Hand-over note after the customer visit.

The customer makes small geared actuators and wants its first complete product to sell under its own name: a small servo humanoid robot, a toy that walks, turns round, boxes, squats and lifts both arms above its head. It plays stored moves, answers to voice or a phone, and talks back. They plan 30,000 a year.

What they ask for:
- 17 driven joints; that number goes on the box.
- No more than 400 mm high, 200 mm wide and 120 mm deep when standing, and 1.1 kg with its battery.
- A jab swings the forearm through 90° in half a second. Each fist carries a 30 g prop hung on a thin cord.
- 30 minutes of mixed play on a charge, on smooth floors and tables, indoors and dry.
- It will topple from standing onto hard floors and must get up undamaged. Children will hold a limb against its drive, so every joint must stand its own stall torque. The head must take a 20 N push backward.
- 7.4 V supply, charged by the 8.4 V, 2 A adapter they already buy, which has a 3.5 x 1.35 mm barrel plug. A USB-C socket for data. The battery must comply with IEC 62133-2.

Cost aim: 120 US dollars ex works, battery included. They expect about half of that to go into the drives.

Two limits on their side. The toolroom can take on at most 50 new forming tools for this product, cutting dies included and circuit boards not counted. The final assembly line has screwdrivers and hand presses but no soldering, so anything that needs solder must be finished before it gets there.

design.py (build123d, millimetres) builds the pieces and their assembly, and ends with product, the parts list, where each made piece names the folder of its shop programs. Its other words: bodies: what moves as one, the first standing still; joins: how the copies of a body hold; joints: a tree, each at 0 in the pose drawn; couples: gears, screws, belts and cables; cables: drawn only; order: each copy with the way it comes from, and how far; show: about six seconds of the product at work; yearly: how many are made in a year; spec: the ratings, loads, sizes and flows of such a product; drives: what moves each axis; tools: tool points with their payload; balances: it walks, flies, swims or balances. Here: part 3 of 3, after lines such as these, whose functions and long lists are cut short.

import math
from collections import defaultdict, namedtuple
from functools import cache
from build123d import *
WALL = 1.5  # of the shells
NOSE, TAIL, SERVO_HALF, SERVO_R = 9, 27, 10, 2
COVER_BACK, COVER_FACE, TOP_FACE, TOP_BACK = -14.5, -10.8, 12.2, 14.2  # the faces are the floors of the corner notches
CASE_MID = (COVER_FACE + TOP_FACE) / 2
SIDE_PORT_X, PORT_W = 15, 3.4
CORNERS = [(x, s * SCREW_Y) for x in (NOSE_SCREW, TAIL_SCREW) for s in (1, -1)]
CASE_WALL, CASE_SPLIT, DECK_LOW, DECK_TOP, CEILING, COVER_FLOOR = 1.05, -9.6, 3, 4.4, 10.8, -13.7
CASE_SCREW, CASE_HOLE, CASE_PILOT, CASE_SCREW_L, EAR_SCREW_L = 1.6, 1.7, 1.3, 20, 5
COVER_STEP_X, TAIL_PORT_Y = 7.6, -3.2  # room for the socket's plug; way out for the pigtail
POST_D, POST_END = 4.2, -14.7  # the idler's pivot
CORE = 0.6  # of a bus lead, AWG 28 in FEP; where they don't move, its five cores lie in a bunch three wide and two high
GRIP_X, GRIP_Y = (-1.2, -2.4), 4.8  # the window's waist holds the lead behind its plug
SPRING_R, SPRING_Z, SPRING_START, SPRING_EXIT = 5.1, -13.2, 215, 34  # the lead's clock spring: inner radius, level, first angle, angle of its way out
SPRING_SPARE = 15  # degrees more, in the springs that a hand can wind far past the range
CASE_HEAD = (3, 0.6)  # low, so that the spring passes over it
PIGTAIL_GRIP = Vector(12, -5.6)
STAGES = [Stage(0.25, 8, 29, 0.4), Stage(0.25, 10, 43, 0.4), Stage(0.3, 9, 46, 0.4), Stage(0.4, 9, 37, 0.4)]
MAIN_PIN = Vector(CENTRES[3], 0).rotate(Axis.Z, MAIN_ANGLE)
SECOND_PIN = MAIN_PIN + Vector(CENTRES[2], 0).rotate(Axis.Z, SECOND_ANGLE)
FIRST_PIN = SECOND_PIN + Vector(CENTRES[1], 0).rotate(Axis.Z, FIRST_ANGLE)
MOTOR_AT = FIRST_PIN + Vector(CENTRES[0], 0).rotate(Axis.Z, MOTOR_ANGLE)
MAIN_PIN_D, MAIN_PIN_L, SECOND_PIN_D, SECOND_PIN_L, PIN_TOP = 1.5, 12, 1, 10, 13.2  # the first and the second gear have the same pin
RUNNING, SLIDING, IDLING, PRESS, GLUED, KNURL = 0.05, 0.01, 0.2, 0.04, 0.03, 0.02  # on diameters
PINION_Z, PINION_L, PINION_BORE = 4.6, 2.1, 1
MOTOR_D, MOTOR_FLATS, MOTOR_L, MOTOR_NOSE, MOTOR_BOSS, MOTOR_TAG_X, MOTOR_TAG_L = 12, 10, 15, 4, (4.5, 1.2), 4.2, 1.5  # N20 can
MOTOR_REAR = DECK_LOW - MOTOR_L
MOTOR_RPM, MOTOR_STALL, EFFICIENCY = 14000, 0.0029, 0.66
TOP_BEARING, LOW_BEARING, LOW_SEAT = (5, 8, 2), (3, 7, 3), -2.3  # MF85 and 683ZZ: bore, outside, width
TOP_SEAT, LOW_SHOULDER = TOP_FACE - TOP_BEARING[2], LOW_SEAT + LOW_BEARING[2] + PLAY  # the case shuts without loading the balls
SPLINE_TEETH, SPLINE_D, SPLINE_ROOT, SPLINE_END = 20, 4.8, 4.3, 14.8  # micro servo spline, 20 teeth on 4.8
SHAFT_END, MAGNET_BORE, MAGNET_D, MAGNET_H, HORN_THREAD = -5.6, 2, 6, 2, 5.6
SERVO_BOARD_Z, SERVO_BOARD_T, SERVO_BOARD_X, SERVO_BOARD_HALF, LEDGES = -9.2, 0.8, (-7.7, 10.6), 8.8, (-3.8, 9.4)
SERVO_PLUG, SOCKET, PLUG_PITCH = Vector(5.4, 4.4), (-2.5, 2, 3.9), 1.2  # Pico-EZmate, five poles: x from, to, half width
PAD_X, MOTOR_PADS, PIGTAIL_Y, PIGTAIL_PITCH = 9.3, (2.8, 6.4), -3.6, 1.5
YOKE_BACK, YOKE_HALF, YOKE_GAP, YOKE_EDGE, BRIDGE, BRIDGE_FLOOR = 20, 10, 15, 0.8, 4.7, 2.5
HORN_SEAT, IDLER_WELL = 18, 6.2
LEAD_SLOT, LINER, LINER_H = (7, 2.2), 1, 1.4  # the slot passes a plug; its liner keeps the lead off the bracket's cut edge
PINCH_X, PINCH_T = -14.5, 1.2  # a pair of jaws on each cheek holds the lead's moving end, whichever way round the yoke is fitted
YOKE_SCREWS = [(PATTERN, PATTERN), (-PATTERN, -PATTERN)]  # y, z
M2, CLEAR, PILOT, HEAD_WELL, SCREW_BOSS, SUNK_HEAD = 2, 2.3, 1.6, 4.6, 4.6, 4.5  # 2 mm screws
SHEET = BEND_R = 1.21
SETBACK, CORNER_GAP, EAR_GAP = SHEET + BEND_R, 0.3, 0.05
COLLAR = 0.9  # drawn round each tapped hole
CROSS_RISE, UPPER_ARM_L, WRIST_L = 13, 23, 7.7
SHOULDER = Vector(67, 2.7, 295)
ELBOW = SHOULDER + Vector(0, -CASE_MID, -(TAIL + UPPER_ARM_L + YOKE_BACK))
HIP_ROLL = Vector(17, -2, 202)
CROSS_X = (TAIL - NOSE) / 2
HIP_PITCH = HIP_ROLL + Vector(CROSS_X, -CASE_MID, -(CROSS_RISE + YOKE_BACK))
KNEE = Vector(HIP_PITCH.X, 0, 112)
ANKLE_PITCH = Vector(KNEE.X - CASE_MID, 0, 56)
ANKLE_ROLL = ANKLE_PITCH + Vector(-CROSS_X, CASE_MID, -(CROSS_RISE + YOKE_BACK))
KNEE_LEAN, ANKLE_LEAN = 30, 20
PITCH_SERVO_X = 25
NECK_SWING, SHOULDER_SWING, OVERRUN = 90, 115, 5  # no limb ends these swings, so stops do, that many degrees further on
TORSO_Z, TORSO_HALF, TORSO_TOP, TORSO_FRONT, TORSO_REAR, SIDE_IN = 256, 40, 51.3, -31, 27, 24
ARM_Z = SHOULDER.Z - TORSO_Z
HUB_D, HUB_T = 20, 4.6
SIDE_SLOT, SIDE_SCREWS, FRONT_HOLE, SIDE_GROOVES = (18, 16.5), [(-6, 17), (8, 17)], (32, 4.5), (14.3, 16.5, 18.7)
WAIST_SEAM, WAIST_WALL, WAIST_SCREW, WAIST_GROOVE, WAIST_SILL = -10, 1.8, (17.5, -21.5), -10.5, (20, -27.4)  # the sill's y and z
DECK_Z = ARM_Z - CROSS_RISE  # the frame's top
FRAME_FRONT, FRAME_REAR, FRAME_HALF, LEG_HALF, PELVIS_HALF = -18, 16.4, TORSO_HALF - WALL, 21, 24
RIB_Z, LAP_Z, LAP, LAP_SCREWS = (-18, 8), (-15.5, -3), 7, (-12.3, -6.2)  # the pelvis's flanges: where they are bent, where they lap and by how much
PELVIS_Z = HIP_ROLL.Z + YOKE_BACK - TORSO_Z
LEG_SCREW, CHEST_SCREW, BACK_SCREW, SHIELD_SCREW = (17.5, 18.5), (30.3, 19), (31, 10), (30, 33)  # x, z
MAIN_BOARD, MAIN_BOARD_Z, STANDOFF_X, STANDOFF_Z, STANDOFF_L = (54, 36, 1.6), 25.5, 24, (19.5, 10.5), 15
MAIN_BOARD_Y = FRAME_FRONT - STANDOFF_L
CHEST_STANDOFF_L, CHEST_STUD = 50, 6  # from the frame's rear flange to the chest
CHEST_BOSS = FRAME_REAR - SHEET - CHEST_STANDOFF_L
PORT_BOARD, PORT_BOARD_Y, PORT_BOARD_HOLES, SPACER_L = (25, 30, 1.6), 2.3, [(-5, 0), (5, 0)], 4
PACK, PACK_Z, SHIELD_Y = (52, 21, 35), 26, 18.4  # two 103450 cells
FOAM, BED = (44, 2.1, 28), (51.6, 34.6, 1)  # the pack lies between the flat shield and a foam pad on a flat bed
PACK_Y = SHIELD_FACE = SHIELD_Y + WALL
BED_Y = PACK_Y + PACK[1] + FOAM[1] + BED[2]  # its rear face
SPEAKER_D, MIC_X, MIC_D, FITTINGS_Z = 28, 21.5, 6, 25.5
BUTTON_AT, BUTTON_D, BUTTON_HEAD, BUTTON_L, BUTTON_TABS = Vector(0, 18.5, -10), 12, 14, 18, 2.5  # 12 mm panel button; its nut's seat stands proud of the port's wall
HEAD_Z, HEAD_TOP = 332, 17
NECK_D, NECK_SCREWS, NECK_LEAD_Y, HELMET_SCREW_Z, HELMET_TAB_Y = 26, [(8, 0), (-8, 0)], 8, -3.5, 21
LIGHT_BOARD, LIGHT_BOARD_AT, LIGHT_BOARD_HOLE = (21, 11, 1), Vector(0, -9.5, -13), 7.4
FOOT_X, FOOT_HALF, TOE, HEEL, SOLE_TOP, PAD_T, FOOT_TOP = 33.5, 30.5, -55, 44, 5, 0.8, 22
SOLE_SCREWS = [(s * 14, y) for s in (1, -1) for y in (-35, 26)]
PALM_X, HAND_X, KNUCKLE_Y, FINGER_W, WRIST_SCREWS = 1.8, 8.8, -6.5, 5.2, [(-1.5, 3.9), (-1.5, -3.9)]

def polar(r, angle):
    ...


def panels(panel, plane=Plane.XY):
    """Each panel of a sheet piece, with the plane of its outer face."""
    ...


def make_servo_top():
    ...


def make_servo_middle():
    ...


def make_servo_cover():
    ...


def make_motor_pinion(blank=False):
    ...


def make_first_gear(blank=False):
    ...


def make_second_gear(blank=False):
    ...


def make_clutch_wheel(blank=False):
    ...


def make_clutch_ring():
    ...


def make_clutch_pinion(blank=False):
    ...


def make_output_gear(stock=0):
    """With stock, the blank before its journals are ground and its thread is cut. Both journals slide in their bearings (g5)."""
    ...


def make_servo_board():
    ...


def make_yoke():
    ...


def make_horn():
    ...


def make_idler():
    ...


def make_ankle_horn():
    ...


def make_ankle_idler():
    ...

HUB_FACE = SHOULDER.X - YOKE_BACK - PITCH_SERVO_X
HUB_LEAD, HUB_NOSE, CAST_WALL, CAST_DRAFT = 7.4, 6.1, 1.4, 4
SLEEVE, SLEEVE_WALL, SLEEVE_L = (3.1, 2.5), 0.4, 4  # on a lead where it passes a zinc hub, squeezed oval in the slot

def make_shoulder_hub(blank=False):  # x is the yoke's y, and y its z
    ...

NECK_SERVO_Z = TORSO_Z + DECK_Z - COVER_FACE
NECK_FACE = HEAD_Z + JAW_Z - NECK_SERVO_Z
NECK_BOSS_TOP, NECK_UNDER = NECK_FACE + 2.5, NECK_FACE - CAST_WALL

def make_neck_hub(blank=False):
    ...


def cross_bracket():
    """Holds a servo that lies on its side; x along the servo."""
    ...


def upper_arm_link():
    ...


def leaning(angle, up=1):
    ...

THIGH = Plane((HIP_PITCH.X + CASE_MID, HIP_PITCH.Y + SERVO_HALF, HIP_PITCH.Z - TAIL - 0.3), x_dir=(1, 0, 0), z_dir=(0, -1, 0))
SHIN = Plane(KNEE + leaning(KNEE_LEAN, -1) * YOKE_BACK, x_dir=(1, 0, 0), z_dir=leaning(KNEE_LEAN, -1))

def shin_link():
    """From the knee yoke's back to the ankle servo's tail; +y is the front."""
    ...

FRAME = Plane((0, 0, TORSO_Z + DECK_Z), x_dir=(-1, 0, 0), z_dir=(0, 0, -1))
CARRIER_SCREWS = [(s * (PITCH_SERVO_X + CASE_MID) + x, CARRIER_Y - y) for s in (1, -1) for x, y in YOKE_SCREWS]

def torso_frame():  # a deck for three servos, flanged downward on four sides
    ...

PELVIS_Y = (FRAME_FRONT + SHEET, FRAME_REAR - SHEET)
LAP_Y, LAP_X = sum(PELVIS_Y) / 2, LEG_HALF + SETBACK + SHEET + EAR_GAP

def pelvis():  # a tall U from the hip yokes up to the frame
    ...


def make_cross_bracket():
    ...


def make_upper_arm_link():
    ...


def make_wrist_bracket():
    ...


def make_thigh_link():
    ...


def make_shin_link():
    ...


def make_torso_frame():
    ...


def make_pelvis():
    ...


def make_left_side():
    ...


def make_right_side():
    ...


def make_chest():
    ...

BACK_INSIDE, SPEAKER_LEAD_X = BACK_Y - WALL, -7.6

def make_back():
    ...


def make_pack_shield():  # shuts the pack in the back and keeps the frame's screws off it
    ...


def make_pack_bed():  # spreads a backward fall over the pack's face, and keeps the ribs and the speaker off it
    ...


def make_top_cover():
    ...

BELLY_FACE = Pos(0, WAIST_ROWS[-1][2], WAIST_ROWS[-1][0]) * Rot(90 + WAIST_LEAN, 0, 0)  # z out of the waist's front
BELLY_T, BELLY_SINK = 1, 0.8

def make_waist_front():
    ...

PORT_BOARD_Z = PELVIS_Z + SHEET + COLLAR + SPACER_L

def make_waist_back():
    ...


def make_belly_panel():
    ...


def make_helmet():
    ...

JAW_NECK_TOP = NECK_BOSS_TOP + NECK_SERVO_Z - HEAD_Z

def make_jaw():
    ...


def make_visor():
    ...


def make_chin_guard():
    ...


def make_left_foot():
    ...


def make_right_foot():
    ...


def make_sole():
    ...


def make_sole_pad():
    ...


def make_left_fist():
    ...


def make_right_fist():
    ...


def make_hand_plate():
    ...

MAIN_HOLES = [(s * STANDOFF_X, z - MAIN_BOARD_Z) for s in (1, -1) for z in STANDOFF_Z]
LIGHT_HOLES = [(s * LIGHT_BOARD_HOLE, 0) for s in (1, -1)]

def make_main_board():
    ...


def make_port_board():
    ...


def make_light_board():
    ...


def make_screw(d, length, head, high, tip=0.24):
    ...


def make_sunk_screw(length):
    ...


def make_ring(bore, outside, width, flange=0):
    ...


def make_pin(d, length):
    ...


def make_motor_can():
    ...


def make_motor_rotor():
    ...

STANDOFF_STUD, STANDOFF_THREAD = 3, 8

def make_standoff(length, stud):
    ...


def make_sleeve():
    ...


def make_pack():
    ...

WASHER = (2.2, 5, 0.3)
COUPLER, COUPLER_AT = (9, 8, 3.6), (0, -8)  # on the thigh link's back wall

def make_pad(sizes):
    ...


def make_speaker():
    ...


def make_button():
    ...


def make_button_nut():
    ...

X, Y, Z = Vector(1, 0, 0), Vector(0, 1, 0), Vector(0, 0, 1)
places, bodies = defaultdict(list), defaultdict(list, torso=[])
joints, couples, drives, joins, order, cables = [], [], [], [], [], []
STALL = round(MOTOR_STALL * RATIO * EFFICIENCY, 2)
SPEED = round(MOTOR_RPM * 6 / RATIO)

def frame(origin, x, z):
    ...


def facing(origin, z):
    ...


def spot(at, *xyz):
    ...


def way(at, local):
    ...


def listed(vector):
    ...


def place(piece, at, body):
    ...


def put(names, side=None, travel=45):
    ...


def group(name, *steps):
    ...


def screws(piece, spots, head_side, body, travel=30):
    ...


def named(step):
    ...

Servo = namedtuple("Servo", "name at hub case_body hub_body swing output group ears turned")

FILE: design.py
def servo(name, origin, tail, out, hub_x, case_body, hub_body, ears, parent, axis, span, after=None, turned=False, on_deck=False):
    """One servo with its gear train and its joint. ears picks the corners that a bracket holds: there the case screw clamps the near ear
    and a short screw the far one. turned has the flat half of its yoke's bridge on the idler's side."""
    at, hub = frame(origin, tail, out), frame(origin, hub_x, out)
    child = hub_body if parent == case_body else case_body
    joints.append({"name": name, "type": "hinge", "on": parent, "moves": child, "at": listed(origin), "axis": listed(axis), "range": list(span), **({"after": after} if after else {})})
    fixed = lambda piece, *xyz: place(piece, at * Pos(*xyz or (0, 0, 0)), case_body)
    turning = lambda piece, z=0: place(piece, hub * Pos(0, 0, z), hub_body)
    top, middle, cover, board = fixed("Servo top"), fixed("Servo middle"), fixed("Servo cover"), fixed("Servo board", 0, 0, SERVO_BOARD_Z)
    can = fixed("Motor can", MOTOR_AT + Z * DECK_LOW)
    pins = [fixed("Main pin", MAIN_PIN + Z * (PIN_TOP - MAIN_PIN_L)), *(fixed("Second pin", pin + Z * (PIN_TOP - SECOND_PIN_L)) for pin in (SECOND_PIN, FIRST_PIN))]
    top_bearing = [fixed("Top bearing outer ring", 0, 0, TOP_SEAT), turning("Top bearing inner ring", TOP_SEAT)]
    low_bearing = [fixed("Low bearing outer ring", 0, 0, LOW_SEAT), turning("Low bearing inner ring", LOW_SEAT)]
    output, magnet = turning("Output gear"), turning("Magnet", SHAFT_END)

    shafts = [("clutch", MAIN_PIN, [("Clutch pinion", 0), ("Clutch ring", 0), ("Clutch wheel", 0)]), ("second gear", SECOND_PIN, [("Second gear", 0)]),
              ("first gear", FIRST_PIN, [("First gear", 0)]), ("motor", MOTOR_AT, [("Motor pinion", PINION_Z), ("Motor rotor", DECK_LOW)])]
    angle, centre, driver, driven = math.degrees(math.atan2(hub_x.dot(way(at, Y)), hub_x.dot(tail))), Vector(), name, output
    sense, gears = axis.dot(out) * (1 if parent == case_body else -1), []
    swing = [sense * end for end in span]
    for stage, (shaft, pin, pieces) in zip(reversed(STAGES), shafts):
        toward, ratio, body = math.degrees(math.atan2((pin - centre).Y, (pin - centre).X)), stage.wheel / stage.pinion, f"{name} {shaft}"
        angle = toward + 180 + 180 / stage.pinion - (angle - toward) * ratio  # a tooth of the wheel stands in a gap of the pinion
        gears.append([place(piece, at * Pos(pin + Z * z) * Rot(0, 0, angle), body) for piece, z in pieces])
        joints.append({"name": body, "type": "hinge", "on": case_body, "moves": body, "at": listed(spot(at, pin)), "axis": listed(out)})
        couples.append({"follows": body, "drive": driver, "ratio": -ratio * sense, "between": [gears[-1][0], driven]})
        centre, driver, driven, sense = pin, body, gears[-1][-1], 1
    (clutch_pinion, clutch_ring, clutch_wheel), second, first, (motor_pinion, rotor) = gears
    drives.append({"joint": name, "by": [can, rotor], "rated": round(STALL / 3, 2), "peak": STALL, "speed": SPEED, "brake": False})
    joins.extend([[motor_pinion, rotor, "press"], *([pin, top, "glue"] for pin in pins), [top_bearing[0], top, "press"], [low_bearing[0], middle, "press"],
                  [magnet, output, "glue"], [can, middle, "glue"]])

    # The servo is built upside down in its top, gear by gear on the standing pins. Pins, teeth and clutch get a lithium grease with MoS2 (friction 0.08 to 0.12).
    # The steel gears (44 HRC, the last stage case-hardened to 60) run straight on their pins (60 HRC) in that grease, at 0.05 m/s at most
    held = [corner for corner in CORNERS if ears(spot(at, *corner, 0) - origin, *corner)]
    free = [corner for corner in CORNERS if corner not in held]
    motor = group(f"{name} motor unit", put([can, rotor]), put(motor_pinion, out, 5))
    deck = group(f"{name} servo middle", put(middle), put(low_bearing, out, 10))
    whole = group(f"{name} greased servo", put(top), put(top_bearing, -out, 10), put(pins, -out, 12), put(output, -out, 14), put(clutch_pinion, -out, 12), put(second, -out, 12),
                  put(clutch_ring, -out, 12), put(clutch_wheel, -out, 12), put(first, -out, 12), put(deck, -out, 14), put(magnet, -out, 12), put(motor, -out, 18),
                  put(board, -out, 8), put(cover, -out, 10), *([screws("Case screw", [spot(at, *corner, COVER_FACE) for corner in free], -out, case_body)] if free else []))
    (near, far), tag_z = (MOTOR_AT + X * s * MOTOR_TAG_X for s in (-1, 1)), MOTOR_REAR - 0.9
    ways = ([(near.X, near.Y, tag_z), (PAD_X + 1.3, MOTOR_PADS[0], tag_z + 0.3)],
            [(far.X, far.Y, tag_z), (far.X - 2, far.Y + 2.7, tag_z), (near.X + 1, near.Y + 3.1, tag_z), (PAD_X + 1, MOTOR_PADS[1] - 1, tag_z + 0.6)])
    for finish, spots, pad in zip(PAIR, ways, MOTOR_PADS):  # the motor's two leads
        lead([finish], on(case_body, at, *spots, (PAD_X, pad, SERVO_BOARD_Z), flat=Y), 0.5)
    ear = SHEET + (0 if on_deck else EAR_GAP)
    steps = [screws("Case screw", [spot(at, *corner, COVER_FACE - ear) for corner in held], -out, case_body)]
    if not on_deck:
        steps.append(screws("Ear screw", [spot(at, *corner, TOP_FACE + ear) for corner in held], out, case_body, 12))
    return Servo(name, at, hub, case_body, hub_body, swing, output, whole, steps, turned)


def hubs(joint, seat, horn="Horn", idler="Idler"):
    """The steps that close a yoke or a foot, the seat, on a servo."""
    out = way(joint.at, Z)
    horn, idler = place(horn, joint.hub, joint.hub_body), place(idler, joint.hub * Rot(180, 0, 0), joint.hub_body)
    joins.extend([[horn, joint.output, "press"], [horn, seat, "press"]])
    return [put(horn, out, 12), put(idler, -out, 12), horn_screw(joint), screws("Idler screw", [spot(joint.at, 0, 0, POST_END)], -out, joint.case_body, 12)]


def horn_screw(joint):
    return screws("Horn screw", [spot(joint.at, 0, 0, HORN_SEAT)], way(joint.at, Z), joint.hub_body, 14)


def yoke(joint, screw="Yoke screw"):
    """A joint's yoke, and the steps that screw it to what lies behind it."""
    name, ahead = place("Yoke", joint.hub * Rot(180 * joint.turned, 0, 0), joint.hub_body), way(joint.hub, X)
    return name, [put(name, ahead, 10), screws(screw, [spot(joint.hub, BRIDGE_FLOOR - YOKE_BACK, y, z) for y, z in YOKE_SCREWS], ahead, joint.hub_body, 35)]


def carried(joint, bracket, at, side=None):
    """The steps that set a servo between the ears of a bracket."""
    return [put(place(bracket, at, joint.case_body)), put(joint.group, side or way(at, Z), 20), *joint.ears]


def beside(joint, side):
    """Where the cross bracket lies that takes a servo by its side."""
    return frame(spot(joint.at, CROSS_X, 0, CASE_MID) + side * CROSS_RISE, way(joint.at, X), -side)


at_tail = lambda offset, x, y: x > 0
all_four = lambda offset, x, y: True
below = lambda offset, x, y: offset.Z < 0
above = lambda offset, x, y: offset.Z > 0

# ---------------------------------------------------------------- leads

# Leads are bunches of separate cores
# A servo has one socket, open to the outside beside its idler, and one pigtail. A lead is threaded through bracket and yoke and pressed
# into the socket on its slack, before the servo slides into that yoke (hip roll and shoulder pitch: into their brackets). No case is opened for it.
# At a yoke the lead is a flat ribbon, heat-set into a clock spring, that stands on edge round the idler's boss between cover and cheek. Its turns
# open and close with the joint, and are never tighter than the boss: 8 core diameters. It is laid round the post before the idler goes in.
PAIR = ("red plastic", "black plastic")
BUS = ("black plastic",) * 5  # battery twice, ground twice, data


def on(body, at, *spots, flat=Z, pitch=None, poles=Vector()):
    """Places on a lead's way, where the bunch lies square to flat; with pitch, its cores are fanned out. At a plug, poles is the way from its first pole to its last."""
    return [(body, spot(at, *p), way(at, Vector(flat).normalized()), pitch, way(at, poles)) for p in spots]


def lead(cores, path, d=CORE):
    runs = [(b[1] - a[1]).normalized() for a, b in zip(path, path[1:])]
    ways = [(a + b).normalized() for a, b in zip(runs[:1] + runs, runs + runs[-1:])]
    spreads = [path[0][2].cross(ways[0])]
    for (_, _, flat, *_), ahead in zip(path, ways):
        spread = flat.cross(ahead) if flat.cross(ahead).length > 0.4 else spreads[-1] - ahead * spreads[-1].dot(ahead)
        spreads.append(spread.normalized() * math.copysign(1, spread.dot(spreads[-1])))
    if spreads[1].dot(path[0][-1]) * spreads[-1].dot(path[-1][-1]) < 0:  # each core joins like poles: the bunch is turned the other way where it twists most
        turn = min(range(2, len(spreads)), key=lambda k: spreads[k].dot(spreads[k - 1]))
        spreads[turn:] = [-spread for spread in spreads[turn:]]
    for k, finish in enumerate(cores):
        through = []
        for (body, p, _, pitch, _), ahead, spread in zip(path, ways, spreads[1:]):
            pitch = pitch or (d / 2 if len(cores) >= len(BUS) else d)
            layer = (-1) ** k * math.sqrt(max(d ** 2 - pitch ** 2, 0)) / 2
            through.append([body, listed(p + spread * pitch * (k - (len(cores) - 1) / 2) + ahead.cross(spread) * layer), listed(ahead)])
        cables.append({"d": d, "finish": finish, "through": through})


def coil(r, start, end, z0, z1):
    """Places on a turn about a servo's output, between two angles."""
    steps = round(abs(end - start) / 35)
    return [(*tuple(polar(r, math.radians(start + (end - start) * t)))[:2], z0 + (z1 - z0) * t) for t in (k / max(steps, 1) for k in range(steps + 1))]


def pigtail(joint, s=-1):
    """From the board's five holes through the grip on one side of the motor."""
    holes = [p for out, pitch in ((0, PIGTAIL_PITCH), (1.6, 0.9)) for p in on(joint.case_body, joint.at, (PAD_X, PIGTAIL_Y, SERVO_BOARD_Z - out), flat=X, pitch=pitch, poles=-Y)]
    z = -11.4
    if s < 0:
        return holes + on(joint.case_body, joint.at, (PIGTAIL_GRIP.X - 1.4, PIGTAIL_GRIP.Y + 0.3, z - 0.1), (PIGTAIL_GRIP.X, PIGTAIL_GRIP.Y, z), flat=(1, 0, 1))
    return holes + on(joint.case_body, joint.at, (PAD_X + 0.5, -1, z - 0.6), (PAD_X + 0.5, 4.5, z), flat=X) + on(joint.case_body, joint.at, (PIGTAIL_GRIP.X - 1, 7.6, z), (PIGTAIL_GRIP.X + 1.3, 7.6, z + 0.4), flat=Y)


def by_tail(joint):
    """A pigtail past the motor and out through the servo's tail."""
    z = CASE_SPLIT - 0.75
    return pigtail(joint) + on(joint.case_body, joint.at, (16, -5.2, z - 0.5), (21, -4.4, z), (24.5, TAIL_PORT_Y, z), (TAIL + 0.6, TAIL_PORT_Y, z + 0.15))


def by_side(joint, toward):
    """A pigtail out through the servo's side, under its cross bracket, to the slot in the web."""
    s, z = math.copysign(1, way(joint.at, Y).dot(toward)), CASE_SPLIT - 0.6
    notch = on(joint.case_body, joint.at, (SIDE_PORT_X - 0.1, s * 8.6, z - 0.2), (SIDE_PORT_X, s * 10.5, z + 0.4), flat=(0, s, -1), pitch=0.6)
    return pigtail(joint, s) + notch + on(joint.case_body, joint.at, (12.5, s * 10.9, -6.8), (CROSS_X + 0.3, s * 10.9, -2.2), flat=(0, s, -1))


def out_of_cover(joint):
    """From a servo's socket along its window, through the waist that holds it, and up."""
    z = SERVO_BOARD_Z - 0.9
    return (on(joint.case_body, joint.at, (SERVO_PLUG.X - 1.2, SERVO_PLUG.Y, z), pitch=PLUG_PITCH, poles=Y)
            + on(joint.case_body, joint.at, (1, GRIP_Y, z), *((x, GRIP_Y, z) for x in GRIP_X), (-4.5, 3.6, z - 0.4)))


def clock_spring(end, slack=0):
    """Places on the spring, up to an angle. Slack opens its turns, most toward the servo's nose."""
    steps = round((end - SPRING_START) / 30)
    wound = [((end - SPRING_START) * k / steps, math.radians(SPRING_START + (end - SPRING_START) * k / steps)) for k in range(steps + 1)]
    return [polar(SPRING_R + CORE * by / 360 + slack * min(by / 120, 1) * (1 - math.cos(angle) / 2), angle) for by, angle in wound]


def round_idler(joint, spare=0):
    """From a servo's socket round the idler's boss to the yoke's jaws: two turns, or one for a short swing, which are snug at the end of the range, or spare degrees past it."""
    back, (low, high) = way(joint.hub, -X), sorted(joint.swing)
    end = math.degrees(math.atan2(back.dot(way(joint.at, Y)), back.dot(way(joint.at, X)))) % 360 + (720 if high - low > 90 else 360) - SPRING_EXIT
    length = lambda spots: sum((b - a).length for a, b in zip(spots, spots[1:]))
    tight, drawn, opened = (length(clock_spring(*state)) for state in ((end + high + spare, 0.1), (end, 0), (end, 1)))
    spring = clock_spring(end, (tight - drawn) / (opened - drawn))
    r, leave, entry = spring[-1].length, math.radians(180 - SPRING_EXIT), PINCH_X + 0.7
    bend = (polar(r, leave) + X * (2 * r / math.cos(leave) + entry)) / 4
    return (out_of_cover(joint) + on(joint.case_body, joint.at, (-5.6, 1, COVER_FACE - 1.1), flat=(1, 0, 0.8))
            + [p for at in spring for p in on(joint.case_body, joint.at, at + Z * SPRING_Z, flat=at, pitch=CORE)]
            + on(joint.hub_body, joint.hub, bend + Z * (SPRING_Z - 0.2), flat=(0.5, -1, 0), pitch=0.5) + on(joint.hub_body, joint.hub, (entry, 0, SPRING_Z - 0.7), flat=Y))


def by_hub(joint, spare=0):
    """On along the groove in the yoke's bridge, and out through the lined slot."""
    bridge = [(-15.7, 0, -13.1), (-16.5, 0, -11.1), (-16.4, 0, -7), (-16.4, 0, -3.3), (-17.2, 0, -1.3), (-19.2, 0, -0.4), (-YOKE_BACK - LINER_H, 0, -0.3)]
    return round_idler(joint, spare) + on(joint.hub_body, joint.hub, *bridge, flat=Y)


TORSO, HEAD = Pos(0, 0, TORSO_Z), Pos(0, 0, HEAD_Z)
MAIN = frame((0, MAIN_BOARD_Y, TORSO_Z + MAIN_BOARD_Z), X, -Y)
PORT = Pos(0, PORT_BOARD_Y, TORSO_Z + PORT_BOARD_Z)
LIGHT = HEAD * Pos(LIGHT_BOARD_AT)
# The main board's sockets all face the chest, which goes on last. By x and y on the board; the leads of those above its middle leave upward
# Only the five bus sockets are alike, pole for pole; each other lead has a plug that fits its own socket alone
MAIN_PLUGS = {"right leg": (-16.7, -14), "neck": (-7.8, -14), "port": (4.4, -13.9), "left leg": (16.7, -14), "right arm": (-18.8, 14), "left arm": (18.8, 14),
              "speaker": (-18.2, -2.5), "button": (-12.1, -2.5), "pack": (0, 0), "thermistor": (12.4, -2.2), "microphone": (18.4, -2.5), "light": (-24.2, 4)}
PORT_PITCH, PAIR_PITCH = 1.5, {"speaker": PLUG_PITCH, "microphone": 1, "thermistor": 0.8}  # Pico-Lock; Pico-EZmate, JST SH and JST SUR
PORT_PLUG, LIGHT_PLUG = (0, -11), (0, 2)


def from_main(name, *spots, pitch=PLUG_PITCH, aside=0, pole=0):
    """From a plug of the main board round the board's edge, and through places in the torso."""
    (x, y), edge, face = MAIN_PLUGS[name], MAIN_BOARD[1] / 2, MAIN_BOARD[2]
    s, over = 1 if y > 0 else -1, face + 2.8
    across = [(x + aside, y + s * 7, over), (x + aside, s * (edge - 2.5), over - 0.2)] if abs(y) < edge - 10 else []
    return (on("torso", MAIN, (x + pole * pitch, y + s * 1.2, face + 0.9), pitch=pitch, poles=-X * s) + on("torso", MAIN, *across)
            + on("torso", MAIN, (x + aside, s * (edge + 0.5), face + 0.7), (x + aside, s * (edge + 1.3), -0.8), flat=(0, s, 0.5)) + on("torso", TORSO, *spots))


# ---------------------------------------------------------------- limbs

def arm(side, s):
    out, mirrored = X * s, lambda p: Vector(s * p.X, p.Y, p.Z)
    shoulder, upper, fore = f"{side} shoulder", f"{side} upper arm", f"{side} forearm"
    pitch = servo(f"{side} shoulder pitch", Vector(s * PITCH_SERVO_X, SHOULDER.Y, SHOULDER.Z), -Y, out, Z * s, "torso", shoulder, below, "torso", -X, (-SHOULDER_SWING, SHOULDER_SWING))
    roll = servo(f"{side} shoulder roll", mirrored(SHOULDER), -Z, -Y, out, upper, shoulder, at_tail, shoulder, -Y * s, (0, 160), turned=True)
    elbow = servo(f"{side} elbow", mirrored(ELBOW), -Z, out, -Z, fore, upper, at_tail, upper, -X, (-110, 110))
    carrier = group(f"{side} carrier", *carried(pitch, "Cross bracket", beside(pitch, -Z)))
    (shoulder_yoke, shoulder_steps), (elbow_yoke, elbow_steps) = yoke(roll, "Hub screw"), yoke(elbow)
    upper_arm = group(f"{side} upper arm", *carried(roll, "Upper arm link", Pos(mirrored(ELBOW) + Z * YOKE_BACK)), *elbow_steps)
    wrist = spot(elbow.at, TAIL + WRIST_L, 0, CASE_MID)
    fist, plate = place(f"{side.title()} fist", Pos(wrist), fore), place("Hand plate", frame(wrist, out, Z), fore)
    joins.append([plate, fist, "glue"])
    bracket, *rest = carried(elbow, "Wrist bracket", frame(wrist, -Y * s, Z))
    forearm = group(f"{side} forearm", bracket, put(fist, -Z, 10), screws("Shell screw", [wrist + Vector(s * x, y, SHEET) for x, y in WRIST_SCREWS], Z, fore, 20), put(plate, out, 10), *rest)
    whole = group(f"{side} arm", put(upper_arm), put(forearm, -Z), *hubs(elbow, elbow_yoke))
    hub = place("Shoulder hub", pitch.hub, shoulder)
    sleeve = place("Lead sleeve", pitch.hub * Pos(0, -HUB_LEAD, HUB_FACE - SLEEVE_L), shoulder)
    joins.extend([[hub, pitch.output, "press"], [sleeve, hub, "glue"]])
    steps = [put(hub, out, 15), put(sleeve, out, 8), horn_screw(pitch), *shoulder_steps, put(whole, out), *hubs(roll, shoulder_yoke)]

    lead(BUS, from_main(f"{side} arm", (s * 17, -29, 43.3 + s), (s * 15, -26.8, ARM_Z + 0.6 - s * TAIL_PORT_Y - s * 0.3)) + by_tail(pitch)[::-1])
    round_nose = on("torso", pitch.at, (-6.2, 2, COVER_FACE - 0.9), (-8.6, 0, COVER_FACE - 1.2), (-10.4, -1, -9), (-10.3, 0, 0), (-10.2, s, 11.5), flat=(1, 0, 0.6))
    round_hub = on("torso", pitch.at, *coil(8.6, 180 - s * 35, 180 - s * 315, TOP_BACK + 1.2, TOP_BACK + 2.2))  # a full turn that winds and unwinds with the shoulder
    through_hub = on(shoulder, pitch.hub, *((0, -HUB_LEAD, z) for z in (HUB_FACE - HUB_T, HUB_FACE - 2, HUB_FACE)), flat=Y)
    through_oval = on(shoulder, roll.hub, (-17.8, 0, -8.3), (-16.8, 0, -10.7), (-15.7, 0, -13.1), flat=Y)
    lead(BUS, out_of_cover(pitch) + round_nose + round_hub + through_hub + through_oval + round_idler(roll)[::-1])
    lead(BUS, by_tail(roll) + on(upper, roll.at, (TAIL + 8, -2, -7), (TAIL + UPPER_ARM_L - 6, 0, CASE_MID)) + by_hub(elbow)[::-1])
    return carrier, steps


def leg(side, s):
    out, mirrored = X * s, lambda p: Vector(s * p.X, p.Y, p.Z)
    hip, thigh, shin, ankle, foot = (f"{side} {link}" for link in ("hip", "thigh", "shin", "ankle", "foot"))
    arms_out, other = {"left shoulder roll": 30, "right shoulder roll": 30}, "right" if s > 0 else "left"
    # Hip roll ends where the level servo meets the bridge of its yoke; the arms and the other leg make way first
    hip_roll = servo(f"{side} hip roll", mirrored(HIP_ROLL), out, -Y, -Z, hip, "torso", below, "torso", -Y * s, (-20, 23), {**arms_out, f"{other} hip roll": 23})
    hip_pitch = servo(f"{side} hip pitch", mirrored(HIP_PITCH), -Z, out, -Z, thigh, hip, at_tail, hip, -X, (-85, 85), turned=s < 0)
    knee = servo(f"{side} knee", mirrored(KNEE), leaning(KNEE_LEAN), out, -leaning(KNEE_LEAN, -1), thigh, shin, at_tail, thigh, X, (0, 120), turned=s < 0)
    pitch = servo(f"{side} ankle pitch", mirrored(ANKLE_PITCH), leaning(ANKLE_LEAN), out, Z, shin, ankle, at_tail, shin, -X, (-70, 70), turned=s < 0)
    roll = servo(f"{side} ankle roll", mirrored(ANKLE_ROLL), out, -Y, X, ankle, foot, above, ankle, -Y * s, (-25, 25), {**arms_out, f"{side} hip roll": 15})
    (roll_yoke, roll_steps), (hip_yoke, hip_steps), (knee_yoke, knee_steps), (ankle_yoke, ankle_steps) = map(yoke, (hip_roll, hip_pitch, knee, pitch))
    across = lambda plane: Pos(mirrored(plane.origin) - plane.origin) * plane.location
    hip_unit = group(f"{side} hip", *carried(hip_roll, "Cross bracket", beside(hip_roll, -Z)), *hip_steps)
    link, *rest = carried(hip_pitch, "Thigh link", across(THIGH), Z)
    coupler = across(THIGH) * Pos(*COUPLER_AT, SHEET + COUPLER[2] / 2)  # the two pigtails are plugged together before the knee servo goes in
    joins.append([place("Lead coupler", coupler, thigh), named(link), "glue"])
    thigh_unit = group(f"{side} thigh", link, put(joins[-1][0], leaning(75, -1), 30), *rest, put(knee.group, -leaning(KNEE_LEAN), 20), *knee.ears)
    shin_unit = group(f"{side} shin", *carried(pitch, "Shin link", across(SHIN), -leaning(ANKLE_LEAN)), *knee_steps)
    ankle_unit = group(f"{side} ankle", *carried(roll, "Cross bracket", beside(roll, Z)), *ankle_steps)
    stand = Pos(s * FOOT_X, 0, 0)
    shell, sole, pad = (place(piece, stand, foot) for piece in (f"{side.title()} foot", "Sole", "Sole pad"))
    joins.append([pad, sole, "glue"])
    foot_unit = group(f"{side} foot", put(shell), put(sole, -Z, 10), screws("Shell screw", [spot(stand, x, y, SOLE_TOP - WALL) for x, y in SOLE_SCREWS], -Z, foot, 15), put(pad, -Z, 10))
    whole = group(f"{side} leg", put(hip_unit), put(thigh_unit, -Z), *hubs(hip_pitch, hip_yoke), put(shin_unit, leaning(KNEE_LEAN, -1)), *hubs(knee, knee_yoke),
                  put(ankle_unit, -Z), *hubs(pitch, ankle_yoke), put(foot_unit, -Z), *hubs(roll, shell, "Ankle horn", "Ankle idler"))
    steps = [*roll_steps, put(whole, -Z), *hubs(hip_roll, roll_yoke)]

    spare = SPRING_SPARE * (s > 0)  # the left hip roll and ankle pitch wind their springs up on their long way to the next limb
    lead(BUS, from_main(f"{side} leg", (s * 14.5, -27, 5), (s * 11, -20, 3.5), (s * 11, -12, 0), (s * 14.5, -3, -14), (s * HIP_ROLL.X, -1.6, -28)) + by_hub(hip_roll, spare)[::-1])
    lead(BUS, by_side(hip_roll, -Z) + by_hub(hip_pitch)[::-1])
    into = lambda end: on(thigh, coupler, (end * 10.2, 4.5, 1.5), (end * 8.3, 0.8, 0.2)) + on(thigh, coupler, (end * COUPLER[0] / 2, 0, 0), pitch=PLUG_PITCH)
    lead(BUS, by_tail(hip_pitch) + on(thigh, hip_pitch.at, (TAIL + 1.6, TAIL_PORT_Y + s * 3, CASE_SPLIT), flat=X) + into(-s))
    lead(BUS, by_tail(knee) + on(thigh, knee.at, (TAIL + 1.2, -3.6, -7), (TAIL + 0.8, -3.6, 2), (TAIL + 0.8, -s * 4, 10.3), (TAIL + 0.7, -s * 9.3, 11), flat=X) + into(s))
    lead(BUS, by_hub(knee) + on(shin, across(SHIN), (-s * 2, 0.5, 5)) + by_tail(pitch)[::-1])
    lead(BUS, by_side(roll, Z) + by_hub(pitch, spare)[::-1])
    return steps


def robot():
    fix = lambda piece, at=TORSO: place(piece, at, "torso")
    sides = (("left", 1), ("right", -1))
    through = lambda xz, y: [spot(TORSO, s * xz[0], y, xz[1]) for s in (1, -1)]
    neck = servo("neck", Z * NECK_SERVO_Z, -Y, Z, X, "torso", "head", all_four, "torso", Z, (-NECK_SWING, NECK_SWING), on_deck=True)
    arms, legs = [arm(*side) for side in sides], [leg(*side) for side in sides]

    # The neck servo stays in its nest, cover up, until the frame is laid on it and its four screws shut it
    deck = group("deck", put(neck.group), put(fix("Torso frame", FRAME.location), -Z), *neck.ears)
    web = TORSO_Z + PELVIS_Z + SHEET
    hips = group("pelvis", put(fix("Pelvis", Pos(0, 0, web - SHEET))), *(screws("Frame screw", [spot(TORSO, s * LAP_X, LAP_Y, z) for z in LAP_SCREWS], X * s, "torso") for _, s in sides),
                 put([fix("Spacer", Pos(x, PORT_BOARD_Y + y, web + COLLAR)) for x, y in PORT_BOARD_HOLES], Z, 60), {"put": [fix("Port board", PORT)], "path": [[0, 0, 3], [0, 45, 3]]},
                 put([fix("Washer", PORT * Pos(x, y, PORT_BOARD[2])) for x, y in PORT_BOARD_HOLES], Z, 60),
                 screws("Board screw", [spot(PORT, x, y, PORT_BOARD[2] + WASHER[2]) for x, y in PORT_BOARD_HOLES], Z, "torso", 60))
    back, pack, shield = fix("Back"), fix("Pack", TORSO * Pos(0, PACK_Y + PACK[1] / 2, PACK_Z)), fix("Pack shield")
    bed, foam = fix("Pack bed", frame(spot(TORSO, 0, BED_Y, PACK_Z), X, -Y)), fix("Foam pad", TORSO * Pos(0, PACK_Y + PACK[1] + FOAM[1] / 2, PACK_Z))
    speaker, microphone = (fix(piece, facing((x, BACK_INSIDE - deep, TORSO_Z + FITTINGS_Z), Y)) for piece, x, deep in (("Speaker", 0, 0.6), ("Microphone", MIC_X, 2.8)))
    padded = group("padded bed", put(bed), put(foam, -Y, 10))
    rucksack = group("back", put(back), put([speaker, microphone], -Y, 40), put(padded, -Y, 40), put(pack, -Y, 40), put(shield, -Y, 15), screws("Shell screw", through(SHIELD_SCREW, SHIELD_Y), -Y, "torso"))
    button = frame(spot(TORSO, BUTTON_AT), X, Y)
    rear = group("waist back", put(fix("Waist back")), put(fix("Power button", button), Y, 35), put(fix("Button nut", button * Pos(0, 0, -WALL - 3)), -Y, 40))
    waist, belly = fix("Waist front"), fix("Belly panel", TORSO * BELLY_FACE * Pos(0, 0, 0.03 - BELLY_SINK))
    front = group("waist front", put(waist), put(belly, -Y, 10))
    chest = group("chest", put(fix("Chest")), screws("Chest standoff", through(CHEST_SCREW, CHEST_BOSS), Y, "torso"))
    hub, jaw, visor, chin = place("Neck hub", neck.hub, "head"), *(place(piece, HEAD, "head") for piece in ("Jaw", "Visor", "Chin guard"))
    sleeve = place("Lead sleeve", neck.hub * Pos(0, NECK_LEAD_Y, NECK_UNDER - 0.4), "head")
    face = group("face", put(jaw), put(place("Light board", LIGHT, "head"), Z, 25), screws("Shell screw", [spot(LIGHT, x, y, LIGHT_BOARD[2]) for x, y in LIGHT_HOLES], Z, "head"),
                 put(visor, Z, 25), put(chin, -Y, 15))
    joins.extend([[speaker, back, "glue"], [microphone, back, "glue"], [foam, bed, "glue"], [belly, waist, "glue"], [visor, jaw, "glue"], [chin, visor, "glue"],
                  [hub, neck.output, "press"], [sleeve, hub, "glue"]])
    order.extend([
        put(deck), *(put(carrier, Z) for carrier, _ in arms),
        put([fix("Washer", TORSO * Pos(x, y, DECK_Z - SHEET - WASHER[2])) for x, y in CARRIER_SCREWS], -Z, 30),
        screws("Frame screw", [spot(TORSO, x, y, DECK_Z - SHEET - WASHER[2]) for x, y in CARRIER_SCREWS], -Z, "torso"), put(hips, -Z),
        screws("Frame screw", through(LEG_SCREW, FRAME_FRONT), -Y, "torso"), screws("Frame screw", through(LEG_SCREW, FRAME_REAR), Y, "torso"),
        # The legs go on while the frame is bare: each lead comes up through the pelvis in plain sight and is laid out through its front window
        *(step for steps in legs for step in steps),
        screws("Standoff", [spot(MAIN, x, y, -STANDOFF_L) for x, y in MAIN_HOLES], -Y, "torso"),
        *(step for side, s in sides for step in (put(fix(f"{side.title()} side"), X * s), screws("Side screw", [spot(TORSO, s * TORSO_HALF, y, z) for y, z in SIDE_SCREWS], X * s, "torso"))),
        # The leads of the button and of the back are drawn forward through the open front; then the main board and the waist's front go over them
        put(fix("Top cover"), Z, 15), put(rear, Y, 60), screws("Frame screw", through(WAIST_SCREW, PELVIS_Y[1] + WALL), Y, "torso"),
        put(rucksack, Y), screws("Frame screw", through(BACK_SCREW, FRAME_REAR + WALL), Y, "torso", 45),
        put(fix("Main board", MAIN), -Y), screws("Board screw", [spot(MAIN, x, y, MAIN_BOARD[2]) for x, y in MAIN_HOLES], -Y, "torso"),
        put(front, -Y), screws("Frame screw", through(WAIST_SCREW, PELVIS_Y[0] - WALL), -Y, "torso"),
        put(hub, Z, 15), put(sleeve, Z, 8), horn_screw(neck), put(face, Z, 15),
        screws("Hub screw", [spot(HEAD, x, y, JAW_NECK_TOP + WALL) for x, y in NECK_SCREWS], Z, "head"), put(place("Helmet", HEAD, "head"), Z, 15),
        screws("Shell screw", [spot(HEAD, 0, HELMET_TAB_Y + 1.6, HELMET_SCREW_Z)], Y, "head", 15),
        *(step for _, steps in arms for step in steps),
        # All twelve plugs are pressed home on the open main board, the pack's last; then the chest shuts it in
        put(chest, -Y, 70), screws("Chest screw", through(CHEST_SCREW, FRAME_REAR + WALL), Y, "torso", 45)])

    lead(BUS, from_main("neck", (-7, -29.3, 9)) + on("torso", TORSO, (-5, -28.6, 18), flat=X) + on("torso", TORSO, (-3.4, -28.6, 25), flat=Y) + by_tail(neck)[::-1])
    lead([f"{colour} plastic" for colour in ("yellow", "black", "black", "white", "green", "red")],
         from_main("port", (4, -27, 5), (3, -19, 3), (1, -14.5, -2), (0, -15, -16), (0, -15.6, -22.5), pitch=PORT_PITCH) + on("torso", PORT, (PORT_PLUG[0], PORT_PLUG[1] - 2, PORT_BOARD[2] + 1), pitch=PORT_PITCH))
    lead([finish for finish in PAIR for _ in range(2)], from_main("pack", (0, -24, 7), (0, 5, 5), (0, PACK_Y + 1, 4.5), (0, PACK_Y + 6, PACK_Z - PACK[2] / 2), pitch=2), 1.2)
    back_to = lambda name, x: from_main(name, ((MAIN_PLUGS[name][0] + x) / 2, -25, 8.5), (x, -19.5, 9), (x, 5, 6), (x, 16, 5), aside=math.copysign(1.2, x) * (name == "speaker"), pitch=PAIR_PITCH[name])
    lead(("white plastic",) * 2, back_to("thermistor", 5) + on("torso", TORSO, (5, PACK_Y + 2, 5), (5, PACK_Y + 6, PACK_Z - PACK[2] / 2)))
    behind = BED_Y + 1.4  # the speaker's and the microphone's leads pass under the bed and behind it
    for name, x, rest in (("speaker", SPEAKER_LEAD_X, [(SPEAKER_LEAD_X, behind, 15), (-5, BACK_INSIDE - 3.7, FITTINGS_Z - 7.5)]),
                          ("microphone", 9, [(12.8, behind, 13.4), (15.2, behind, 17.5), (19, behind, 21), (MIC_X, BACK_INSIDE - 2.8, FITTINGS_Z)])):
        lead(PAIR, back_to(name, x) + on("torso", TORSO, (x, 38, 5.5), (x, BED_Y - 0.5, 6.8), (x, behind, 10), *rest, flat=(0, 1, -1)))
    for s, finish in zip((1, -1), PAIR):
        lead([finish], from_main("button", (s * CORE / 2 - 8, -25, 6), (s * CORE / 2 - 5, -14, 3), (s - 3, -10.5, -2), (s * BUTTON_TABS - 1, -7.5, -8), aside=s * 2 * PLUG_PITCH, pole=s)
             + on("torso", button, (s * BUTTON_TABS, 0, -BUTTON_L - 5)))
    bow = (-12, 5, 50.1), (-10, 13, 50.1), (-4, 16.5, 50.1), (1.5, 14.5, 50.1), (1, 10, 50.1)  # slack for the head's turn
    lead(PAIR, from_main("light", (-20, -28.5, 46.5), (-13, -24.5, 49.8), (-11.5, -14, 50.1), *bow)
         + on("head", neck.hub, (0, NECK_LEAD_Y, TOP_BACK + 0.5), (0, NECK_LEAD_Y, NECK_UNDER + 1), (0, NECK_LEAD_Y, NECK_FACE + 3), flat=Y) + on("head", HEAD, (0, 3, -13), (0, -3, -11.5)) + on("head", LIGHT, (*LIGHT_PLUG, LIGHT_BOARD[2] + 0.8), poles=-X))


def copies(piece, shape):
    return [at * shape for at in places[piece]]


robot()

if __name__ == "__main__":
    assembly = Compound(children=[
        *copies("Servo top", make_servo_top()),  # Servo top
        *copies("Servo middle", make_servo_middle()),  # Servo middle
        *copies("Servo cover", make_servo_cover()),  # Servo cover
        *copies("Servo board", make_servo_board()),  # Servo board
        *copies("Motor pinion", make_motor_pinion()),  # Motor pinion
        *copies("First gear", make_first_gear()),  # First gear
        *copies("Second gear", make_second_gear()),  # Second gear
        *copies("Clutch wheel", make_clutch_wheel()),  # Clutch wheel

        *copies("Clutch ring", make_clutch_ring()),  # Clutch ring
        *copies("Clutch pinion", make_clutch_pinion()),  # Clutch pinion
        *copies("Output gear", make_output_gear()),  # Output gear
        *copies("Yoke", make_yoke()),  # Yoke
        *copies("Horn", make_horn()),  # Horn
        *copies("Idler", make_idler()),  # Idler
        *copies("Ankle horn", make_ankle_horn()),  # Ankle horn
        *copies("Ankle idler", make_ankle_idler()),  # Ankle idler
        *copies("Shoulder hub", make_shoulder_hub()),  # Shoulder hub
        *copies("Neck hub", make_neck_hub()),  # Neck hub
        *copies("Cross bracket", make_cross_bracket()),  # Cross bracket
        *copies("Upper arm link", make_upper_arm_link()),  # Upper arm link
        *copies("Wrist bracket", make_wrist_bracket()),  # Wrist bracket
        *copies("Thigh link", make_thigh_link()),  # Thigh link
        *copies("Shin link", make_shin_link()),  # Shin link
        *copies("Torso frame", make_torso_frame()),  # Torso frame
        *copies("Pelvis", make_pelvis()),  # Pelvis
        *copies("Left side", make_left_side()),  # Left side
        *copies("Right side", make_right_side()),  # Right side
        *copies("Chest", make_chest()),  # Chest
        *copies("Back", make_back()),  # Back
        *copies("Top cover", make_top_cover()),  # Top cover
        *copies("Waist front", make_waist_front()),  # Waist front
        *copies("Waist back", make_waist_back()),  # Waist back
        *copies("Belly panel", make_belly_panel()),  # Belly panel
        *copies("Pack shield", make_pack_shield()),  # Pack shield
        *copies("Pack bed", make_pack_bed()),  # Pack bed
        *copies("Helmet", make_helmet()),  # Helmet
        *copies("Jaw", make_jaw()),  # Jaw
        *copies("Visor", make_visor()),  # Visor
        *copies("Chin guard", make_chin_guard()),  # Chin guard
        *copies("Left foot", make_left_foot()),  # Left foot
        *copies("Right foot", make_right_foot()),  # Right foot
        *copies("Sole", make_sole()),  # Sole
        *copies("Sole pad", make_sole_pad()),  # Sole pad
        *copies("Left fist", make_left_fist()),  # Left fist
        *copies("Right fist", make_right_fist()),  # Right fist
        *copies("Hand plate", make_hand_plate()),  # Hand plate
        *copies("Main board", make_main_board()),  # Main board
        *copies("Port board", make_port_board()),  # Port board
        *copies("Light board", make_light_board()),  # Light board
        *copies("Motor can", make_motor_can()),  # Motor can
        *copies("Motor rotor", make_motor_rotor()),  # Motor rotor
        *copies("Pack", make_pack()),  # Pack
        *copies("Button nut", make_button_nut()),  # Button nut
        *copies("Speaker", make_speaker()),  # Speaker
        *copies("Foam pad", make_pad(FOAM)),  # Foam pad
        *copies("Lead coupler", make_pad(COUPLER)),  # Lead coupler
        *copies("Lead sleeve", make_sleeve()),  # Lead sleeve
        *copies("Standoff", make_standoff(STANDOFF_L, STANDOFF_STUD)),  # Standoff
        *copies("Chest standoff", make_standoff(CHEST_STANDOFF_L, CHEST_STUD)),  # Chest standoff
        *copies("Power button", make_button()),  # Power button
        *copies("Microphone", make_ring(0, MIC_D, 2.2)),  # Microphone
        *copies("Spacer", make_ring(2.2, 4, SPACER_L)),  # Spacer
        *copies("Top bearing outer ring", make_ring(6.3, *TOP_BEARING[1:], flange=9.2)),  # Top bearing outer ring
        *copies("Top bearing inner ring", make_ring(TOP_BEARING[0], 6.2, TOP_BEARING[2])),  # Top bearing inner ring
        *copies("Low bearing outer ring", make_ring(4.9, *LOW_BEARING[1:])),  # Low bearing outer ring
        *copies("Low bearing inner ring", make_ring(LOW_BEARING[0], 4.8, LOW_BEARING[2])),  # Low bearing inner ring
        *copies("Main pin", make_pin(MAIN_PIN_D, MAIN_PIN_L)),  # Main pin
        *copies("Second pin", make_pin(SECOND_PIN_D, SECOND_PIN_L)),  # Second pin
        *copies("Magnet", make_ring(MAGNET_BORE + GLUED, MAGNET_D, MAGNET_H)),  # Magnet
        *copies("Case screw", make_screw(CASE_SCREW, CASE_SCREW_L, *CASE_HEAD)),  # Case screw
        *copies("Ear screw", make_screw(CASE_SCREW, EAR_SCREW_L, *CASE_HEAD)),  # Ear screw
        *copies("Idler screw", make_screw(M2, 5, 5.4, 1.6)),  # Idler screw
        *copies("Horn screw", make_screw(M2, 8, 4, 1.6)),  # Horn screw
        *copies("Frame screw", make_screw(M2, 4, 4, 1.6)),  # Frame screw
        *copies("Board screw", make_screw(M2, 8, 4, 1.6)),  # Board screw
        *copies("Shell screw", make_screw(M2, 6, 3.8, 1.66, tip=1.6)),  # Shell screw
        *copies("Side screw", make_sunk_screw(4)),  # Side screw
        *copies("Yoke screw", make_screw(M2, 5, 4, 1.6)),  # Yoke screw
        *copies("Hub screw", make_screw(M2, 6, 4, 1.6)),  # Hub screw
        *copies("Chest screw", make_screw(M2, 8, 4, 1.6)),  # Chest screw
        *copies("Washer", make_ring(*WASHER)),  # Washer
    ])

GREY, BLACK, OVAL, ANODISED = "#585856 plastic", "#1e1e1f plastic", "#262627 plastic", "#38383a anodised aluminium"
SHELL, NYLON, ALLOY, GEAR_STEEL, CASE_STEEL = "PC-ABS", "PA6-GF30", "aluminium 5052-H32", "alloy steel 42CrMo4", "case-hardening steel 16MnCr5"
MADE = {
    SHELL: {GREY: ["Yoke", "Chest", "Back", "Top cover", "Waist front", "Waist back", "Helmet", "Jaw", "Left foot", "Right foot", "Hand plate"], "#3c3c3b plastic": ["Sole"],
            BLACK: ["Left side", "Right side", "Belly panel", "Left fist", "Right fist", "Pack shield"], "#6e1c14 plastic": ["Chin guard"]},
    "PC": {"#2fb0bc plastic": ["Visor"], BLACK: ["Pack bed"]},
    NYLON: {BLACK: ["Servo top", "Servo middle", "Servo cover"], OVAL: ["Horn", "Ankle horn"]},
    "zinc": {"#1e1e1f paint": ["Shoulder hub", "Neck hub"]},
    "acetal (POM)": {OVAL: ["Idler", "Ankle idler"], "white plastic": ["First gear"]},
    GEAR_STEEL: {"steel": ["Motor pinion", "Second gear", "Clutch wheel", "Clutch ring"]},
    CASE_STEEL: {"steel": ["Clutch pinion", "Output gear"]},  # the last stage, whose flanks bear the most
    ALLOY: {ANODISED: ["Cross bracket", "Upper arm link", "Wrist bracket", "Thigh link", "Shin link", "Torso frame", "Pelvis"]},
    "PET": {BLACK: ["Sole pad"]},  # slick: a robot without yaw joints turns and closes its stance by sliding
    "FR4": {"green": ["Servo board", "Main board", "Port board", "Light board"]}}


def forming(d, length):
    return [{"male": True, "d": d, "pitch": -0.4 * d, "from": [0, 0, 0], "to": [0, 0, -length]}]


MOTOR = f"brushed DC motor N20, 7.4 V, {MOTOR_RPM} rpm, 2.9 mN m and 0.65 A at stall, knurled shaft"
BOUGHT = {
    "Motor can": {"bought": MOTOR, "material": "steel", "finish": "zinc steel", "grams": 4.5},
    "Motor rotor": {"bought": MOTOR, "material": "steel", "finish": "copper", "grams": 2},
    **{f"{name} bearing {ring} ring": {"bought": kind, "material": "steel", "finish": "steel", "grams": grams} for name, kind, grams in (
        ("Top", "flanged ball bearing MF85, 5 x 8 x 2", 0.17), ("Low", "ball bearing 683ZZ, 3 x 7 x 3", 0.22)) for ring in ("outer", "inner")},
    "Main pin": {"bought": f"hardened dowel pin {MAIN_PIN_D} x {MAIN_PIN_L}", "material": "steel", "finish": "steel"},
    "Second pin": {"bought": f"hardened dowel pin {SECOND_PIN_D} x {SECOND_PIN_L}", "material": "steel", "finish": "steel"},
    "Magnet": {"bought": f"ring magnet {MAGNET_D} x {MAGNET_BORE} x {MAGNET_H}, magnetised across, neodymium", "material": "neodymium", "finish": "nickel", "grams": 0.38},
    **{name: {"bought": f"thread-forming wafer head screw {CASE_SCREW} x {length}", "material": "steel", "finish": "blackened steel", "threads": forming(CASE_SCREW, length)}
       for name, length in (("Case screw", CASE_SCREW_L), ("Ear screw", EAR_SCREW_L))},
    "Idler screw": {"bought": "thread-forming flange head screw 2 x 5", "material": "steel", "finish": "blackened steel", "threads": forming(M2, 5)},
    # Every M2 machine screw is bought with a nylon locking patch, which its standard's name doesn't say
    **{name: {"bought": size, "finish": "blackened steel"} for name, size in (
        ("Horn screw", "ISO7045 M2x8"), ("Yoke screw", "ISO7045 M2x5"), ("Frame screw", "ISO7045 M2x4"), ("Board screw", "ISO7045 M2x8"), ("Side screw", "ISO10642 M2x4"),
        ("Hub screw", "ISO7045 M2x6"), ("Shell screw", "TAPPING 2x6"), ("Chest screw", "ISO7045 M2x8"), ("Washer", "ISO7089 M2"))},
    "Spacer": {"bought": f"brass spacer sleeve 2.2 x 4 x {SPACER_L}", "material": "brass", "finish": "nickel"},
    "Pack": {"bought": "lithium battery pack 2S 103450, 7.4 V, 2000 mAh, 12 A peak, with protection board and thermistor, in a card and shrink sleeve", "material": "cell in aluminium foil", "finish": "blue plastic", "grams": 74},
    "Foam pad": {"bought": "self-adhesive foam pad 44 x 28 x 3", "material": "foam", "finish": "black rubber", "grams": 0.5},  # drawn squeezed by 30%
    "Speaker": {"bought": "film cone speaker, 28 mm across, 5 deep, 8 ohm, 0.5 W", "material": "zinc steel", "finish": "zinc steel", "grams": 5.5},
    "Microphone": {"bought": "condenser mic capsule 6 mm, with leads", "material": "aluminium", "finish": "aluminium", "grams": 0.2},
    "Lead coupler": {"bought": "keyed wire-to-wire plug pair, 5 poles at 1.2, 2.5 A a contact, on adhesive tape", "material": "PA6", "finish": "white plastic", "grams": 0.3},
    "Lead sleeve": {"bought": f"silicone sleeve 2 x {SLEEVE_WALL} wall, {SLEEVE_L} long", "material": "silicone", "finish": "black rubber"},
    "Standoff": {"bought": f"brass hex standoff M2 x {STANDOFF_L}, male and female", "material": "brass", "finish": "brass",
                 "threads": [{"male": True, "d": M2, "pitch": 0.4, "from": [0, 0, 0], "to": [0, 0, -STANDOFF_STUD]},
                             {"male": False, "d": M2, "pitch": 0.4, "from": [0, 0, STANDOFF_L], "to": [0, 0, STANDOFF_L - STANDOFF_THREAD]}]},
    "Chest standoff": {"bought": f"aluminium hex standoff M2 x {CHEST_STANDOFF_L}, female, with a thread-forming stud", "material": "aluminium", "finish": "aluminium",
                       "threads": [*forming(M2, CHEST_STUD), {"male": False, "d": M2, "pitch": 0.4, "from": [0, 0, CHEST_STANDOFF_L], "to": [0, 0, CHEST_STANDOFF_L - STANDOFF_THREAD]}]},
    "Power button": {"bought": "latching push switch for a 12 mm panel hole with two flats, 2 A", "material": "stainless steel 304", "finish": "blackened steel", "grams": 5.8,
                     "threads": [{"male": True, "d": BUTTON_D, "pitch": 0.75, "from": [0, 0, 0], "to": [0, 0, -12]}]},
    "Button nut": {"bought": "panel nut M12 x 0.75", "material": "brass", "finish": "nickel", "threads": [{"male": False, "d": BUTTON_D, "pitch": 0.75, "from": [0, 0, 0], "to": [0, 0, 3]}]}}
TAPPED = {"Output gear": [{"male": False, "d": M2, "pitch": 0.4, "from": [0, 0, SPLINE_END], "to": [0, 0, SPLINE_END - HORN_THREAD]}],
          **{name: [{"male": False, "d": M2, "pitch": 0.4, "from": [x, y, high], "to": [x, y, low]} for x, y in spots]
             for name, spots, high, low in (("Shoulder hub", YOKE_SCREWS, HUB_FACE, HUB_FACE - HUB_T), ("Neck hub", NECK_SCREWS, NECK_BOSS_TOP, NECK_UNDER))},
          **{name: [{"male": False, "d": M2, "pitch": 0.4, "from": listed(plane.from_local_coords((x, y, 0))), "to": listed(plane.from_local_coords((x, y, SHEET + COLLAR)))}
                    for panel, plane in panels(base()) for x, y in panel.taps]
             for name, base in (("Cross bracket", cross_bracket), ("Upper arm link", upper_arm_link), ("Shin link", shin_link), ("Torso frame", torso_frame), ("Pelvis", pelvis))}}


def pose(seconds, neck, left_arm, right_arm, left_leg, right_leg):
    """Arms: shoulder pitch, roll, elbow. Legs: hip roll, hip pitch, knee; the ankles keep the soles level."""
    move = {"neck": neck}
    for side, (pitch, roll, elbow), (sway, hip, knee) in (("left", left_arm, left_leg), ("right", right_arm, right_leg)):
        move.update({f"{side} {name}": angle for name, angle in (("shoulder pitch", pitch), ("shoulder roll", roll), ("elbow", elbow), ("hip roll", sway),
                                                                 ("hip pitch", hip), ("knee", knee), ("ankle pitch", knee - hip), ("ankle roll", -sway))})
    return {"move": move, "seconds": seconds}


GUARD, PUNCH, CHEER, STAND, SWUNG_BACK, SWUNG_AHEAD = (35, 15, 90), (90, 5, 0), (0, 120, 20), (0, 0, 0), (-15, 10, 20), (20, 10, 35)
SWAY, STRIDE, LIFT, CROUCH = 9, 12, (32, 56), (0, 12, 25)
SHOW = [pose(0.6, 0, SWUNG_AHEAD, SWUNG_BACK, (SWAY, 0, 0), (-SWAY, 0, 0)), pose(0.45, 0, SWUNG_AHEAD, SWUNG_BACK, (SWAY + 2, *LIFT), (-SWAY, 0, 0)),
        pose(0.5, 0, SWUNG_BACK, SWUNG_AHEAD, (SWAY, STRIDE, 0), (-SWAY, -STRIDE, 0)), pose(0.9, 0, SWUNG_BACK, SWUNG_AHEAD, (-SWAY, STRIDE, 0), (SWAY, -STRIDE, 0)),
        pose(0.5, 0, SWUNG_BACK, SWUNG_AHEAD, (-SWAY, 0, 0), (SWAY + 2, *LIFT)), pose(0.45, 0, SWUNG_AHEAD, SWUNG_AHEAD, (-SWAY, 0, 0), (SWAY, 0, 0)),
        pose(0.6, -25, PUNCH, GUARD, CROUCH, CROUCH), pose(0.6, 25, GUARD, PUNCH, CROUCH, CROUCH), pose(0.8, 60, CHEER, CHEER, STAND, STAND), pose(0.8, 0, STAND, STAND, STAND, STAND)]
product = {
    "name": "Robosen K1 servo humanoid",
    "yearly": 30000,
    "pieces": {**{name: {"folder": name.lower().replace(" ", "_"), "material": material, "finish": finish, **({"threads": TAPPED[name]} if name in TAPPED else {})}
                  for material, finishes in MADE.items() for finish, names in finishes.items() for name in names}, **BOUGHT},
    "bodies": dict(bodies),
    "joins": joins,
    "joints": joints,
    "couples": couples,
    "drives": drives,
    "tools": [{"on": f"{side} fist-1", "at": listed(spot(places[f"{side} fist"][0], 0, 0, -18)), "payload_kg": 0.03} for side in ("Left", "Right")],
    "balances": True,  # it walks and dances by stored moves, without a balance sensor
    # Supply: the 2S pack (7.4 V, 2 Ah, protected) feeds the main board through a 12 A fuse; its plug has two contacts and cores to each pole.
    # Charge, from the 8.4 V 2 A adapter: a buck-boost charger on the port board takes 1.9 A at most, charges to 8.4 V within 0.7%, ends the charge, and waits while
    #   the pack's thermistor is under 0 or over 45 C. It passes nothing back to the socket, and any supply from 5 to 15 V is safe on it.
    #   A reversed plug is clamped ahead of it. The port lead has a 2.5 A fuse at the pack's end.
    # Servo rail, 7.4 V: a MOSFET on the main board, held on by the power button, feeds five bus leads, each through its own fuse; the button cuts all drives.
    #   A bus lead has two contacts and cores to each pole and bears 4 A for good; its fifth core is the data line, pulled low by an open-drain buffer.
    #   Legs: hip roll, hip pitch, knee, ankle pitch, ankle roll in a chain, 1 A walking and 3.7 A at stall on a full pack, 4 A fuse.
    #   Arms: shoulder pitch, roll, elbow, 2.2 A, 3 A fuse. Neck, 0.74 A, 1 A fuse. The frame is tied to neither pole.
    #   Each servo board drives its motor by an H-bridge (1.8 A) over two leads, measures its current on a shunt, drops the torque after a second's stall,
    #   and reads the magnet on its output shaft with a Hall chip. There are no brakes.
    #   The visor's light board takes 15 mA through a small MOSFET and a 0.5 A fuse.
    # Logic rail, 3.3 V 2 A from a step-down converter: the controller with its radio, and the speaker's amplifier.
    # Quiet rail, 2.8 V 2 mA from a linear regulator: the microphone and its amplifier.
    "cables": cables,
    "order": order,
    "show": SHOW,
    "spec": {"size": [176, None, 349], "grams": 940, "volts": 7.4,
             "loads": [*({"joint": f"left {name}", "newton_metres": STALL} for name in ("knee", "ankle roll", "shoulder pitch")), {"on": "Helmet-1", "newtons": 20, "way": [0, 1, 0]}]}}
